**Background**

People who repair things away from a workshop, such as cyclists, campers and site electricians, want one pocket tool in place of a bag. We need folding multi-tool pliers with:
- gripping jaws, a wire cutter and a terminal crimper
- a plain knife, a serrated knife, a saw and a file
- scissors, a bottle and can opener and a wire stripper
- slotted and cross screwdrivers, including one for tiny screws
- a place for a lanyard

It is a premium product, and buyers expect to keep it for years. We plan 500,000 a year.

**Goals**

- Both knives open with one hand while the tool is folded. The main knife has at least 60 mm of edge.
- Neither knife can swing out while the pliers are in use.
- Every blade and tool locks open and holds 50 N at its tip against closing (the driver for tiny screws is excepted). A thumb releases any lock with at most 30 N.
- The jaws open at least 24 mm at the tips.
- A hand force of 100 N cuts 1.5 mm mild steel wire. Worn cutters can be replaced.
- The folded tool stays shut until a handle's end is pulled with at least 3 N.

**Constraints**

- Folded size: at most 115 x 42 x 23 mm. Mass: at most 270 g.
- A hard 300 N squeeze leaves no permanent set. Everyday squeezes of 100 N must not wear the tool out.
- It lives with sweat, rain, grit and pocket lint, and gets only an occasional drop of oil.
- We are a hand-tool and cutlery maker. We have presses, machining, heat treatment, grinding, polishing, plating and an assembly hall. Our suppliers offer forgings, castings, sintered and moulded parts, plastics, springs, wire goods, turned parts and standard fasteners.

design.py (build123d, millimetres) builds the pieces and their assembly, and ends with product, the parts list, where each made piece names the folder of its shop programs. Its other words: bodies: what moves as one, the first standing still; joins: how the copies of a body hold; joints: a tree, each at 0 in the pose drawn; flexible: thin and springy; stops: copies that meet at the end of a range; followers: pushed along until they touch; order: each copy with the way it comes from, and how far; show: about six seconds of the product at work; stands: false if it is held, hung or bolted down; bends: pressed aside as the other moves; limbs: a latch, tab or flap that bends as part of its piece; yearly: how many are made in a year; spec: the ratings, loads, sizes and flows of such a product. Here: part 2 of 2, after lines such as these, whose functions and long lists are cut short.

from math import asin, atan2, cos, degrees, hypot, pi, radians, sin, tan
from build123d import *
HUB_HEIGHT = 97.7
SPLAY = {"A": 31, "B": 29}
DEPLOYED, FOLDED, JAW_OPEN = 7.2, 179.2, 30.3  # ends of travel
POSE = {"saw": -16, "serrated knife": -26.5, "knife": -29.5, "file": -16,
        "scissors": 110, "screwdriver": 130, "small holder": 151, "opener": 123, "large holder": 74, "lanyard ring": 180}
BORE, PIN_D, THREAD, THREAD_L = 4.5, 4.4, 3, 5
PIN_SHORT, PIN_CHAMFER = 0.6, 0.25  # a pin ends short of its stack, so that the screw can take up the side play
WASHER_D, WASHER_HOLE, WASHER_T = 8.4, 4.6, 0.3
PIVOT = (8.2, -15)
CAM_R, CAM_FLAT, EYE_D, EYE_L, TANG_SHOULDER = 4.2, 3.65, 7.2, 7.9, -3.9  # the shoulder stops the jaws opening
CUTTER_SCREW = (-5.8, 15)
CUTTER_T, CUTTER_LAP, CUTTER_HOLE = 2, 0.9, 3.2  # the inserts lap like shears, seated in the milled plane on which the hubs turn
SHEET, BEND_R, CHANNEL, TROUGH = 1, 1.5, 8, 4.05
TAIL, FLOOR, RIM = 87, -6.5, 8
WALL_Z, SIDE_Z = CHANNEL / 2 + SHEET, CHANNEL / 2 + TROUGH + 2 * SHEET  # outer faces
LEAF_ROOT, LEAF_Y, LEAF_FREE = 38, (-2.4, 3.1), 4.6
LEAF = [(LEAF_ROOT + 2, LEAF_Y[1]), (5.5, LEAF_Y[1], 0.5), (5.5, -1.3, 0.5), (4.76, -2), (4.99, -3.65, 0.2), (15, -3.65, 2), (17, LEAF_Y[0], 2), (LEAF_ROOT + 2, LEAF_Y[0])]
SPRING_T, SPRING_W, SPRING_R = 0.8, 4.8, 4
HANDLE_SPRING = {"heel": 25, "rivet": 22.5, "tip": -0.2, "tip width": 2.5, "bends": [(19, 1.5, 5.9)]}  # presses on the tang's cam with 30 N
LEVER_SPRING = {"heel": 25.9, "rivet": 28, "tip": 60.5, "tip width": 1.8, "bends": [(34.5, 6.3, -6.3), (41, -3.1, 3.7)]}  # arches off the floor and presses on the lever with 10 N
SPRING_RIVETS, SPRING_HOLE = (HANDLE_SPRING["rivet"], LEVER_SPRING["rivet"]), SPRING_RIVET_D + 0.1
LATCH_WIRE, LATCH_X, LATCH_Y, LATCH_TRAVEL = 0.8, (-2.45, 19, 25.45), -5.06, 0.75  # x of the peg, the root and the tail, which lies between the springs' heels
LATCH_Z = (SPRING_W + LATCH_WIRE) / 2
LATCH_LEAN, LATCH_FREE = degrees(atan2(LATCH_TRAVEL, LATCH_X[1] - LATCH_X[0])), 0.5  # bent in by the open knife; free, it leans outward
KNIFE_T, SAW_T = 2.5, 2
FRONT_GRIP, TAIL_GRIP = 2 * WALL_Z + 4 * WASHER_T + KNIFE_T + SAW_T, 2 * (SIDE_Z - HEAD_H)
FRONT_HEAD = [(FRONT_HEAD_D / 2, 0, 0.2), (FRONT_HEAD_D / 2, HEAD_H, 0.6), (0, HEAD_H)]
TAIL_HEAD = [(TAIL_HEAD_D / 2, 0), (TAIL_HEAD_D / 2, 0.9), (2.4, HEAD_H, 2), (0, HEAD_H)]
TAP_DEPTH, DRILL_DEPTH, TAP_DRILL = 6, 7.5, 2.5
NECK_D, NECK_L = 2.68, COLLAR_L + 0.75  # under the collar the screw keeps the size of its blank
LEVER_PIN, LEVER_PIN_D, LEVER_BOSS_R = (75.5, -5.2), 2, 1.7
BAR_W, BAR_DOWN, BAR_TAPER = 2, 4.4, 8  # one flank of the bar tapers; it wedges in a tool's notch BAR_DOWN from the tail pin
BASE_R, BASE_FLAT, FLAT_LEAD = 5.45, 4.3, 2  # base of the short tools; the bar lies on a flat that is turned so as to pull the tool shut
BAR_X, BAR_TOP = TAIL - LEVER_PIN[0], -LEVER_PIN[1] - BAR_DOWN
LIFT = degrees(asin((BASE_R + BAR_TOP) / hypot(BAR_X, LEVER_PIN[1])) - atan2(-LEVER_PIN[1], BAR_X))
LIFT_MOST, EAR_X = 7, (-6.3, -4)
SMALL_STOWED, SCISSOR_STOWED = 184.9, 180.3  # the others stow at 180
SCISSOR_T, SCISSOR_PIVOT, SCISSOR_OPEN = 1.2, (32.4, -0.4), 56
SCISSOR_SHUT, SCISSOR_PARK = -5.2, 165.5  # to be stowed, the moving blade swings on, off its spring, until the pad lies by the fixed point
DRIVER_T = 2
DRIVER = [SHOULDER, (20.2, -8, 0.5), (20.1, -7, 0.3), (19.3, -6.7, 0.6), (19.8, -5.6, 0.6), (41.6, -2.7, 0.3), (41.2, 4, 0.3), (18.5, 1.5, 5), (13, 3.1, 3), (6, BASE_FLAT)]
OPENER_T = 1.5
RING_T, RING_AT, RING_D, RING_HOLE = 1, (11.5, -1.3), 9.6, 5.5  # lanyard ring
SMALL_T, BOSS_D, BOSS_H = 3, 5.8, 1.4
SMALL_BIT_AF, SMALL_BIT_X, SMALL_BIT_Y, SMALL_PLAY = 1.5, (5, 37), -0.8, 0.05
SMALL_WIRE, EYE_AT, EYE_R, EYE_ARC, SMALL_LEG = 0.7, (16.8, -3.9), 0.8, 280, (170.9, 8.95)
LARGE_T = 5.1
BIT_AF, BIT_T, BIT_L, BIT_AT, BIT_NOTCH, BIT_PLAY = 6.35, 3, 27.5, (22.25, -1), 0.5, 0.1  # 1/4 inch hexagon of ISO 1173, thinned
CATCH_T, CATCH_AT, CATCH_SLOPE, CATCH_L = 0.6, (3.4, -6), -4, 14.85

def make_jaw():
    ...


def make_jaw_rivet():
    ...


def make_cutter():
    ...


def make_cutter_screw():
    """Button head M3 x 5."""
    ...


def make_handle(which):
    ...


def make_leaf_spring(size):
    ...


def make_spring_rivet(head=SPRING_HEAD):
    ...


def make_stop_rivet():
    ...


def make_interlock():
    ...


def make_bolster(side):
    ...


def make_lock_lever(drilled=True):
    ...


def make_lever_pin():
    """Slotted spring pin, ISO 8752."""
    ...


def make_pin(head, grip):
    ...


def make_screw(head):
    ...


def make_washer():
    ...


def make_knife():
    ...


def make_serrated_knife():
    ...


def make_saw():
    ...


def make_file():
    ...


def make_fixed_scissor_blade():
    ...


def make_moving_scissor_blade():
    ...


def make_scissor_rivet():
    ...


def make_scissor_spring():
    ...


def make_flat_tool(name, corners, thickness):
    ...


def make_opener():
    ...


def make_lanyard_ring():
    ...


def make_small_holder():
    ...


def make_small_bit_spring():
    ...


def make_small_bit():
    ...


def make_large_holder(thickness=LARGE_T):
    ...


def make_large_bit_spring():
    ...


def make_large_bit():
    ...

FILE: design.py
# ---- Places. Jaw B carries handle B on the right; jaw A is the same piece turned over
JAW = {"B": Pos(0, 0, HUB_HEIGHT) * Rot(90, 0, 0)}
JAW["A"] = JAW["B"] * Rot(0, 180, 0)
HANDLE = {h: JAW[h] * Pos(PIVOT) * Rot(0, 0, SPLAY[h] - 90) for h in "AB"}
LEVER = {h: HANDLE[h] * Pos(LEVER_PIN) * Rot(0, 0, -LIFT) for h in "AB"}

OVER = Rot(180, 0, 0)
BLADE_Z = WALL_Z + WASHER_T
BLADES = {"saw": ("A", -BLADE_Z - SAW_T / 2), "serrated knife": ("A", BLADE_Z + KNIFE_T / 2), "knife": ("B", BLADE_Z + KNIFE_T / 2), "file": ("B", -BLADE_Z - SAW_T / 2)}
WASHER_Z = (-BLADE_Z - SAW_T - WASHER_T, -BLADE_Z, WALL_Z, BLADE_Z + KNIFE_T)  # on both faces of each blade
STACK = EYE_L / 2  # the stacks of short tools have the same play in the channel as the tang's eye
TOOLS = {"scissors": ("A", -STACK), "small holder": ("A", SCISSOR_T + BOSS_H + SMALL_T / 2 - STACK), "screwdriver": ("A", STACK - DRIVER_T),
         "opener": ("B", STACK - OPENER_T), "large holder": ("B", RING_T + LARGE_T / 2 - STACK), "lanyard ring": ("B", -STACK)}
AT = {name: HANDLE[h] * Pos(TAIL if name in TOOLS else 0, 0, z) * Rot(0, 0, POSE[name]) for name, (h, z) in (BLADES | TOOLS).items()}
THUMB = AT["scissors"] * Pos(*SCISSOR_PIVOT, SCISSOR_T) * Rot(0, 0, SCISSOR_OPEN)

if __name__ == "__main__":
    jaw, cutter, cutter_screw = make_jaw(), make_cutter(), make_cutter_screw()
    handle_spring, lever_spring, interlock = make_leaf_spring(HANDLE_SPRING), make_leaf_spring(LEVER_SPRING), make_interlock()
    stop_rivet, spring_rivet = [Pos(x, FLOOR + SHEET + SPRING_T) * Rot(-90, 0, 0) * rivet for x, rivet in zip(SPRING_RIVETS, (make_stop_rivet(), make_spring_rivet()))]
    lever, lever_pin, washer, left_bolster, right_bolster = make_lock_lever(), make_lever_pin(), make_washer(), make_bolster(-1), make_bolster(1)
    front_pin, front_screw, tail_pin, tail_screw = make_pin(FRONT_HEAD, FRONT_GRIP), make_screw(FRONT_HEAD), make_pin(TAIL_HEAD, TAIL_GRIP), make_screw(TAIL_HEAD)
    knife_end, saw_end, tail_end = Pos(0, 0, WASHER_Z[-1] + WASHER_T), Pos(0, 0, WASHER_Z[0]) * OVER, Pos(TAIL, 0, TAIL_GRIP / 2)

    assembly = Compound(children=[
        *[JAW[h] * jaw for h in "AB"],  # Jaw
        JAW["B"] * make_jaw_rivet(),  # Jaw rivet-1
        *[JAW[h] * cutter for h in "AB"],  # Cutter
        *[JAW[h] * Pos(*CUTTER_SCREW, -CUTTER_T) * OVER * cutter_screw for h in "AB"],  # Cutter screw
        HANDLE["A"] * make_handle("A"),  # Handle A-1
        HANDLE["B"] * make_handle("B"),  # Handle B-1
        *[HANDLE[h] * handle_spring for h in "AB"],  # Handle spring
        *[HANDLE[h] * lever_spring for h in "AB"],  # Lever spring
        *[HANDLE[h] * interlock for h in "AB"],  # Interlock
        *[HANDLE[h] * stop_rivet for h in "AB"],  # Stop rivet
        *[HANDLE[h] * spring_rivet for h in "AB"],  # Spring rivet
        *[LEVER[h] * lever for h in "AB"],  # Lock lever
        *[LEVER[h] * lever_pin for h in "AB"],  # Lever pin
        *[HANDLE[h] * Pos(TAIL, 0, -WALL_Z) * left_bolster for h in "AB"],  # Left bolster
        *[HANDLE[h] * Pos(TAIL, 0, WALL_Z) * right_bolster for h in "AB"],  # Right bolster
        *[place * front_pin for place in (HANDLE["A"] * knife_end, HANDLE["B"] * saw_end)],  # Front pin
        *[place * front_screw for place in (HANDLE["A"] * saw_end, HANDLE["B"] * knife_end)],  # Front screw
        *[place * tail_pin for place in (HANDLE["A"] * tail_end, HANDLE["B"] * OVER * tail_end)],  # Tail pin
        *[place * tail_screw for place in (HANDLE["A"] * OVER * tail_end, HANDLE["B"] * tail_end)],  # Tail screw
        *[HANDLE[h] * Pos(0, 0, z) * washer for h in "AB" for z in WASHER_Z],  # Washer
        *[HANDLE[h] * Pos(TAIL, 0, z - WASHER_T) * washer for h, z in (TOOLS["screwdriver"], TOOLS["opener"])],  # Washer
        AT["saw"] * make_saw(),  # Saw-1
        AT["serrated knife"] * make_serrated_knife(),  # Serrated knife-1
        AT["knife"] * make_knife(),  # Knife-1
        AT["file"] * make_file(),  # File-1
        AT["scissors"] * make_fixed_scissor_blade(),  # Fixed scissor blade-1
        THUMB * make_moving_scissor_blade(),  # Moving scissor blade-1
        AT["scissors"] * Pos(SCISSOR_PIVOT) * make_scissor_rivet(),  # Scissor rivet-1
        AT["scissors"] * Pos(0, 0, SCISSOR_T + BOSS_H / 2) * make_scissor_spring(),  # Scissor spring-1
        AT["screwdriver"] * make_flat_tool("Screwdriver", DRIVER, DRIVER_T),  # Screwdriver-1
        AT["small holder"] * make_small_holder(),  # Small holder-1
        AT["small holder"] * Pos(sum(SMALL_BIT_X) / 2, SMALL_BIT_Y) * make_small_bit(),  # Small bit-1
        AT["small holder"] * Pos(EYE_AT) * make_small_bit_spring(),  # Small bit spring-1
        AT["opener"] * make_opener(),  # Opener-1
        AT["large holder"] * make_large_holder(),  # Large holder-1
        AT["large holder"] * Pos(BIT_AT) * make_large_bit(),  # Large bit-1
        AT["large holder"] * Pos(CATCH_AT) * Rot(0, 0, CATCH_SLOPE) * make_large_bit_spring(),  # Large bit spring-1
        AT["lanyard ring"] * make_lanyard_ring(),  # Lanyard ring-1
    ])


# ---- The product
STEEL, SPRING_STEEL = "stainless steel 420", "stainless spring steel 301"
NO = {"A": 1, "B": 2}


def point(place, *xyz):
    return [round(v, 3) for v in (place * Pos(*xyz)).position]


def way(place, *xyz):
    return [round(v, 5) for v in (place * Pos(*xyz)).position - place.position]


def made(name, material=STEEL, **more):
    return {name: {"folder": name.lower().replace(" ", "_"), "material": material, "finish": "stainless steel", **more}}


def hinge(name, on, place, travel, **more):
    return {"name": name, "type": "hinge", "on": on, "moves": name, "at": point(place, 0, 0, 0), "axis": way(place, 0, 0, 1), "range": travel, **more}


def put(copy, place=None, *xyz, travel=30):
    return {"put": [copy], "from": way(place, *xyz), "travel": travel} if place else {"put": [copy]}


def pin_thread(grip):
    return [{"male": False, "d": THREAD, "pitch": 0.5, "from": [0, 0, PIN_SHORT - grip], "to": [0, 0, PIN_SHORT - grip + TAP_DEPTH]}]


SCREW_THREAD = [{"male": True, "d": THREAD, "pitch": 0.5, "from": [0, 0, -NECK_L], "to": [0, 0, -THREAD_L]}]
COPY = {name: name.capitalize() + "-1" for name in POSE} | {"scissors": "Fixed scissor blade-1"}
STOW = {name: (0 if name in BLADES else {"small holder": SMALL_STOWED, "scissors": SCISSOR_STOWED}.get(name, 180)) - POSE[name] for name in POSE}
STOW["thumb"] = SCISSOR_PARK - SCISSOR_OPEN
OPEN = {name: (-180 if name in BLADES else 0) - POSE[name] for name in POSE}
STOWED = {h: {name: STOW[name] for name, (on, _) in (BLADES | TOOLS).items() if on == h and STOW[name]} for h in "AB"}
STOWED["A"] = {"thumb": STOW["thumb"]} | STOWED["A"]
BLADES_IN = {name: STOW[name] for name in BLADES}
FOLD = {h: FOLDED - SPLAY[h] for h in "AB"}
DEPLOY = {f"handle {h}": DEPLOYED - SPLAY[h] for h in "AB"}
FIRST = {"scissors": ["thumb"], "small holder": ["thumb", "scissors"]}  # the thumb pad stands out into the small bit's way until it is stowed
RESTS = {name: [COPY[name], "Handle A-1"] for name in ("scissors", "screwdriver")}  # stowed, the other tools lie on the lever's boss
LEVER_DOWN = LIFT + degrees((BAR_DOWN - BASE_FLAT - BAR_W / 2 * tan(radians(FLAT_LEAD))) / BAR_X)  # the bar lies on the flats


def leaf(name):
    h, z = BLADES[name]
    side = 1 if z > 0 else -1
    return {"name": f"{name} lock", "of": f"Handle {h}-1", "box": [[LEAF[3][0] - 0.4, LEAF[4][1] - 0.02, min(side * 3.5, side * 6)], [LEAF_ROOT, LEAF_Y[1] + 0.5, max(side * 3.5, side * 6)]],
            "at": point(HANDLE[h], LEAF_ROOT, 0, side * (WALL_Z - SHEET / 2)), "axis": way(HANDLE[h], 0, side, 0), "range": [0, LEAF_FREE]}


def latch(h):
    peg, root, _ = LATCH_X
    return {"name": f"interlock {h}", "of": f"Interlock-{NO[h]}", "box": [[peg - 1, FLOOR, 0], [root, 0, SIDE_Z]],
            "at": point(HANDLE[h], root, LATCH_Y, LATCH_Z), "axis": way(HANDLE[h], 0, 1, 0), "range": [-1, LATCH_LEAN]}


def laid_in(tool, place):
    """A short tool goes in from the channel's open side; the small holder slides in lengthwise, clear of the thumb pad, and its boss drops into the scissor spring's loop."""
    if tool == "@small holder":
        return {"put": [tool], "path": [way(place, 0, 0, BOSS_H), way(AT["small holder"], 60, 0, 0)]}
    return put(tool, place, 0, 1, 0, travel=60)


def handle_steps(h, *tools):
    n, place, near = NO[h], HANDLE[h], -1 if h == "A" else 1
    return {"group": f"handle {h}", "steps": [
        put(f"Handle {h}-1"), *[put(f"{piece}-{n}", place, 0, 1, 0) for piece in ("Interlock", "Handle spring", "Lever spring", "Stop rivet", "Spring rivet")],
        put(f"Lock lever-{n}", place, 0, -1, 0), put(f"Lever pin-{n}", place, 0, 0, -1), *[laid_in(tool, place) for tool in tools],
        put(f"Left bolster-{n}", place, 0, 0, -1), put(f"Right bolster-{n}", place, 0, 0, 1),
        put(f"Tail pin-{n}", place, 0, 0, -near), put(f"Tail screw-{n}", place, 0, 0, near)]}


def stack(name, first, *others, place, side=1):
    """Pieces stacked along their pivot."""
    return {"group": name, "steps": [put(first), *[put(copy, place, 0, 0, side) for copy in others]]}


def swung(step, name):
    """The saw and the file go on while swung clear of the trough's side."""
    return step | {"turn": {"at": point(AT[name], 0, 0, 0), "axis": way(AT[name], 0, 0, 1), "angle": -18}}


product = {
    "name": "Folding multi-tool with pliers",
    "yearly": 500000,
    "pieces": {
        **made("Jaw"), **made("Jaw rivet", "stainless steel 304", set=True),
        **made("Cutter"),
        "Cutter screw": {"bought": "six-lobe button head screw M3x5, A2-70", "material": "stainless steel 304", "finish": "stainless steel", "grams": 0.5,
                         "threads": [{"male": True, "d": THREAD, "pitch": 0.5, "from": [0, 0, 0], "to": [0, 0, -THREAD_L]}]},
        **made("Handle A"), **made("Handle B"), **made("Handle spring", SPRING_STEEL, flexible=True), **made("Lever spring", SPRING_STEEL, flexible=True),
        **made("Interlock", SPRING_STEEL, flexible=True), **made("Stop rivet", "stainless steel 304", set=True), **made("Spring rivet", "stainless steel 304", set=True),
        "Lever pin": {"bought": "slotted spring pin ISO 8752 2 x 10, austenitic stainless", "material": SPRING_STEEL, "finish": "stainless steel", "grams": 0.146, "flexible": True},
        **made("Lock lever"), **made("Left bolster"), **made("Right bolster"), **made("Washer", "phosphor bronze", finish="bronze"),
        **made("Front pin", threads=pin_thread(FRONT_GRIP)), **made("Front screw", threads=SCREW_THREAD),
        **made("Tail pin", threads=pin_thread(TAIL_GRIP)), **made("Tail screw", "stainless steel 304", threads=SCREW_THREAD),
        **made("Saw"), **made("Serrated knife"), **made("Knife"),
        **made("File"),
        **made("Fixed scissor blade"), **made("Moving scissor blade"),
        **made("Scissor rivet", "stainless steel 304", set=True), **made("Scissor spring", SPRING_STEEL, flexible=True),
        **made("Screwdriver"), **made("Opener"), **made("Lanyard ring", "stainless steel 304"),
        **made("Small holder"), **made("Small bit spring", SPRING_STEEL, flexible=True), **made("Large holder"), **made("Large bit spring", flexible=True),
        **made("Small bit", "tool steel O1", finish="blackened steel"), **made("Large bit", "tool steel O1", finish="blackened steel")},
    "bodies": {
        "jaw B": ["Jaw-2", "Cutter-2", "Cutter screw-2", "Jaw rivet-1"],
        "jaw A": ["Jaw-1", "Cutter-1", "Cutter screw-1"],
        **{f"handle {h}": [f"Handle {h}-1", *[f"Washer-{k}" for k in (*range(4 * n - 3, 4 * n + 1), 8 + n)],
                           *[f"{piece}-{n}" for piece in ("Handle spring", "Lever spring", "Interlock", "Stop rivet", "Spring rivet", "Left bolster", "Right bolster",
                                                          "Front pin", "Front screw", "Tail pin", "Tail screw")]] for h, n in NO.items()},
        **{f"lever {h}": [f"Lock lever-{n}", f"Lever pin-{n}"] for h, n in NO.items()},
        **{name: [copy] for name, copy in COPY.items()},
        "scissors": ["Fixed scissor blade-1", "Scissor rivet-1", "Scissor spring-1"],
        "thumb": ["Moving scissor blade-1"],
        "small holder": ["Small holder-1", "Small bit-1", "Small bit spring-1"],
        "large holder": ["Large holder-1", "Large bit-1", "Large bit spring-1"]},
    "joins": [["Jaw rivet-1", "Jaw-2", "stake"], ["Scissor rivet-1", "Fixed scissor blade-1", "stake"],
              *[[f"{rivet} rivet-{n}", f"Handle {h}-1", "stake"] for h, n in NO.items() for rivet in ("Stop", "Spring")],
              *[[f"Lever pin-{n}", f"Lock lever-{n}", "press"] for n in NO.values()],
              *[[f"{screw}-{n}", f"{nut}-{n}", "glue"] for n in NO.values()  # thread locker
                for screw, nut in (("Front screw", "Front pin"), ("Tail screw", "Tail pin"), ("Cutter screw", "Jaw"))],
              # Both open eyes are sprung into their keyholes
              ["Small bit spring-1", "Small holder-1", "press"], ["Small bit-1", "Small bit spring-1", "snap"],
              ["Large bit spring-1", "Large holder-1", "press"], ["Large bit-1", "Large bit spring-1", "snap"]],
    "joints": [
        hinge("jaw A", "jaw B", JAW["A"], [0, JAW_OPEN], holds_by="hand"),
        # The spring's drag on the cam holds a handle, and it drops into a detent at each end
        *[hinge(f"handle {h}", f"jaw {h}", HANDLE[h], [DEPLOY[f"handle {h}"], FOLD[h]], after=BLADES_IN | STOWED[h], holds_by=[f"Handle spring-{n}", f"Jaw-{n}"]) for h, n in NO.items()],
        # The lock leaf holds a blade open by its tip and shut by its bump
        *[hinge(name, f"handle {h}", AT[name], [OPEN[name], STOW[name]], holds_by=[f"Handle {h}-1", COPY[name]],
                after={key: angle for key, angle in (BLADES_IN | STOWED[h]).items() if key != name} | {f"handle {h}": FOLD[h]}) for name, (h, _) in BLADES.items()],
        *[hinge(name, f"handle {h}", AT[name], [OPEN[name], STOW[name]], holds_by=[f"Lock lever-{NO[h]}", COPY[name]], after={key: STOW[key] for key in FIRST.get(name, ())}) for name, (h, _) in TOOLS.items()],
        hinge("thumb", "scissors", THUMB, [SCISSOR_SHUT - SCISSOR_OPEN, STOW["thumb"]], holds_by="hand", after={"scissors": OPEN["scissors"]}),
        *[hinge(f"lever {h}", f"handle {h}", LEVER[h], [LIFT - LIFT_MOST, LEVER_DOWN], holds_by="hand", after=STOWED[h]) for h in "AB"]],
    "limbs": [*[leaf(name) for name in BLADES], *[latch(h) for h in "AB"]],
    "followers": [*[{"joint": f"{name} lock", "between": [f"{name} lock", COPY[name]], "toward": 1} for name in BLADES],
                  *[{"joint": f"interlock {h}", "between": [f"interlock {h}", f"Jaw-{NO[h]}", COPY[name]], "toward": 1} for h, name in (("A", "serrated knife"), ("B", "knife"))]],
    "stops": [
        *[{"joint": "jaw A", "at": at, "between": ["Jaw-1", "Jaw-2"]} for at in (0, JAW_OPEN)],
        *[{"joint": f"handle {h}", "at": DEPLOY[f"handle {h}"], "between": [f"Handle {h}-1", f"Jaw-{n}"]} for h, n in NO.items()],
        *[{"joint": f"handle {h}", "at": FOLD[h], "between": [f"Stop rivet-{n}", f"Jaw-{3 - n}"]} for h, n in NO.items()],
        *[{"joint": name, "at": end[name], "between": [COPY[name], f"Handle {h}-1"]} for name, (h, _) in BLADES.items() for end in (OPEN, STOW)],
        *[{"joint": name, "at": OPEN[name], "between": [COPY[name], f"Lock lever-{NO[h]}"]} for name, (h, _) in TOOLS.items()],
        *[{"joint": name, "at": STOW[name], "between": RESTS.get(name, [COPY[name], f"Lock lever-{NO[h]}"])} for name, (h, _) in TOOLS.items()],
        {"joint": "thumb", "at": SCISSOR_SHUT - SCISSOR_OPEN, "between": ["Moving scissor blade-1", "Fixed scissor blade-1"]},
        {"joint": "thumb", "at": STOW["thumb"], "between": ["Moving scissor blade-1", "Scissor spring-1"]},
        *[{"joint": f"lever {h}", "at": LIFT - LIFT_MOST, "between": [f"Lock lever-{n}", f"Handle {h}-1"]} for h, n in NO.items()],
        *[{"joint": f"lever {h}", "at": LEVER_DOWN, "between": [f"Lock lever-{NO[h]}", COPY[name]]} for h, name in (("A", "screwdriver"), ("B", "opener"))]],
    "bends": [*[[f"{spring} spring-{n}", f"{piece}-{n}"] for n in NO.values() for spring, piece in (("Handle", "Jaw"), ("Lever", "Lock lever"))],
              ["Scissor spring-1", "Moving scissor blade-1"]],
    "order": [
        put("Jaw-2"), put("Jaw-1", JAW["A"], 0, 0, 1), put("Jaw rivet-1", JAW["B"], 0, 0, 1),
        *[put(f"{piece}-{n}", JAW[h], 0, 0, -1) for h, n in NO.items() for piece in ("Cutter", "Cutter screw")],
        {"group": "small holder", "steps": [put("Small holder-1"), put("Small bit spring-1", AT["small holder"], 0, 0, -1)]},
        {"group": "large holder", "steps": [put("Large holder-1"), put("Large bit spring-1", AT["large holder"], 0, 0, -1)]},
        {"group": "scissors", "steps": [put("Fixed scissor blade-1"), put("Moving scissor blade-1", THUMB, 0, 0, 1), put("Scissor rivet-1", THUMB, 0, 0, -1), put("Scissor spring-1", THUMB, 0, 0, 1)]},
        # With the lever held back, the short tools go into the channel one by one; a pilot keeps them in line until the tail pin pushes it out
        handle_steps("A", "@scissors", "@small holder", "Washer-9", "Screwdriver-1"),
        handle_steps("B", "Lanyard ring-1", "@large holder", "Washer-10", "Opener-1"),
        *[put(f"@handle {h}", HANDLE[h], 1, 0, 0) for h in "AB"],
        # Each front pin carries its far blade and a tapered pilot, which draws the eye into line against the spring; the rest is stacked on the pin
        stack("pin B", "Front pin-2", "Washer-5", "File-1", "Washer-6", place=HANDLE["B"]), swung(put("@pin B", JAW["B"], 0, 0, -1), "file"),
        stack("pin A", "Front pin-1", "Washer-4", "Serrated knife-1", "Washer-3", place=HANDLE["A"], side=-1), put("@pin A", JAW["B"], 0, 0, -1),
        put("Washer-2", JAW["B"], 0, 0, 1), swung(put("Saw-1", JAW["B"], 0, 0, 1), "saw"),
        *[put(copy, JAW["B"], 0, 0, 1) for copy in ("Washer-1", "Front screw-1", "Washer-7", "Knife-1", "Washer-8", "Front screw-2")],
        put("Small bit-1", AT["small holder"], 1, 0, 0), put("Large bit-1", AT["large holder"], 1, 0, 0)],
    "show": [
        {"move": {"thumb": SCISSOR_SHUT - SCISSOR_OPEN}, "seconds": 0.4},
        {"move": {"thumb": STOW["thumb"]}, "seconds": 0.6},
        {"move": {name: angle for name, angle in STOW.items() if name not in ("thumb", "lanyard ring")}, "seconds": 0.9},
        {"move": {"lever A": LEVER_DOWN, "lever B": LEVER_DOWN} | DEPLOY, "seconds": 0.5},
        {"move": {"jaw A": JAW_OPEN}, "seconds": 0.6},
        {"move": {"jaw A": 0}, "seconds": 0.5},
        *[{"move": {"jaw A": 15, **{f"handle {h}": splay - SPLAY[h] for h in "AB"}}, "seconds": 0.65} for splay in (85, 155)],
        {"move": {"jaw A": 0, **{f"handle {h}": FOLD[h] for h in "AB"}}, "seconds": 0.4},
        {"move": {"knife": OPEN["knife"]}, "seconds": 1.2}],
    "stands": False,
    "spec": {"grams": 241, "loads": [{"joint": joint, "newtons": 300} for joint in ("handle A", "handle B", "jaw A")]},
}
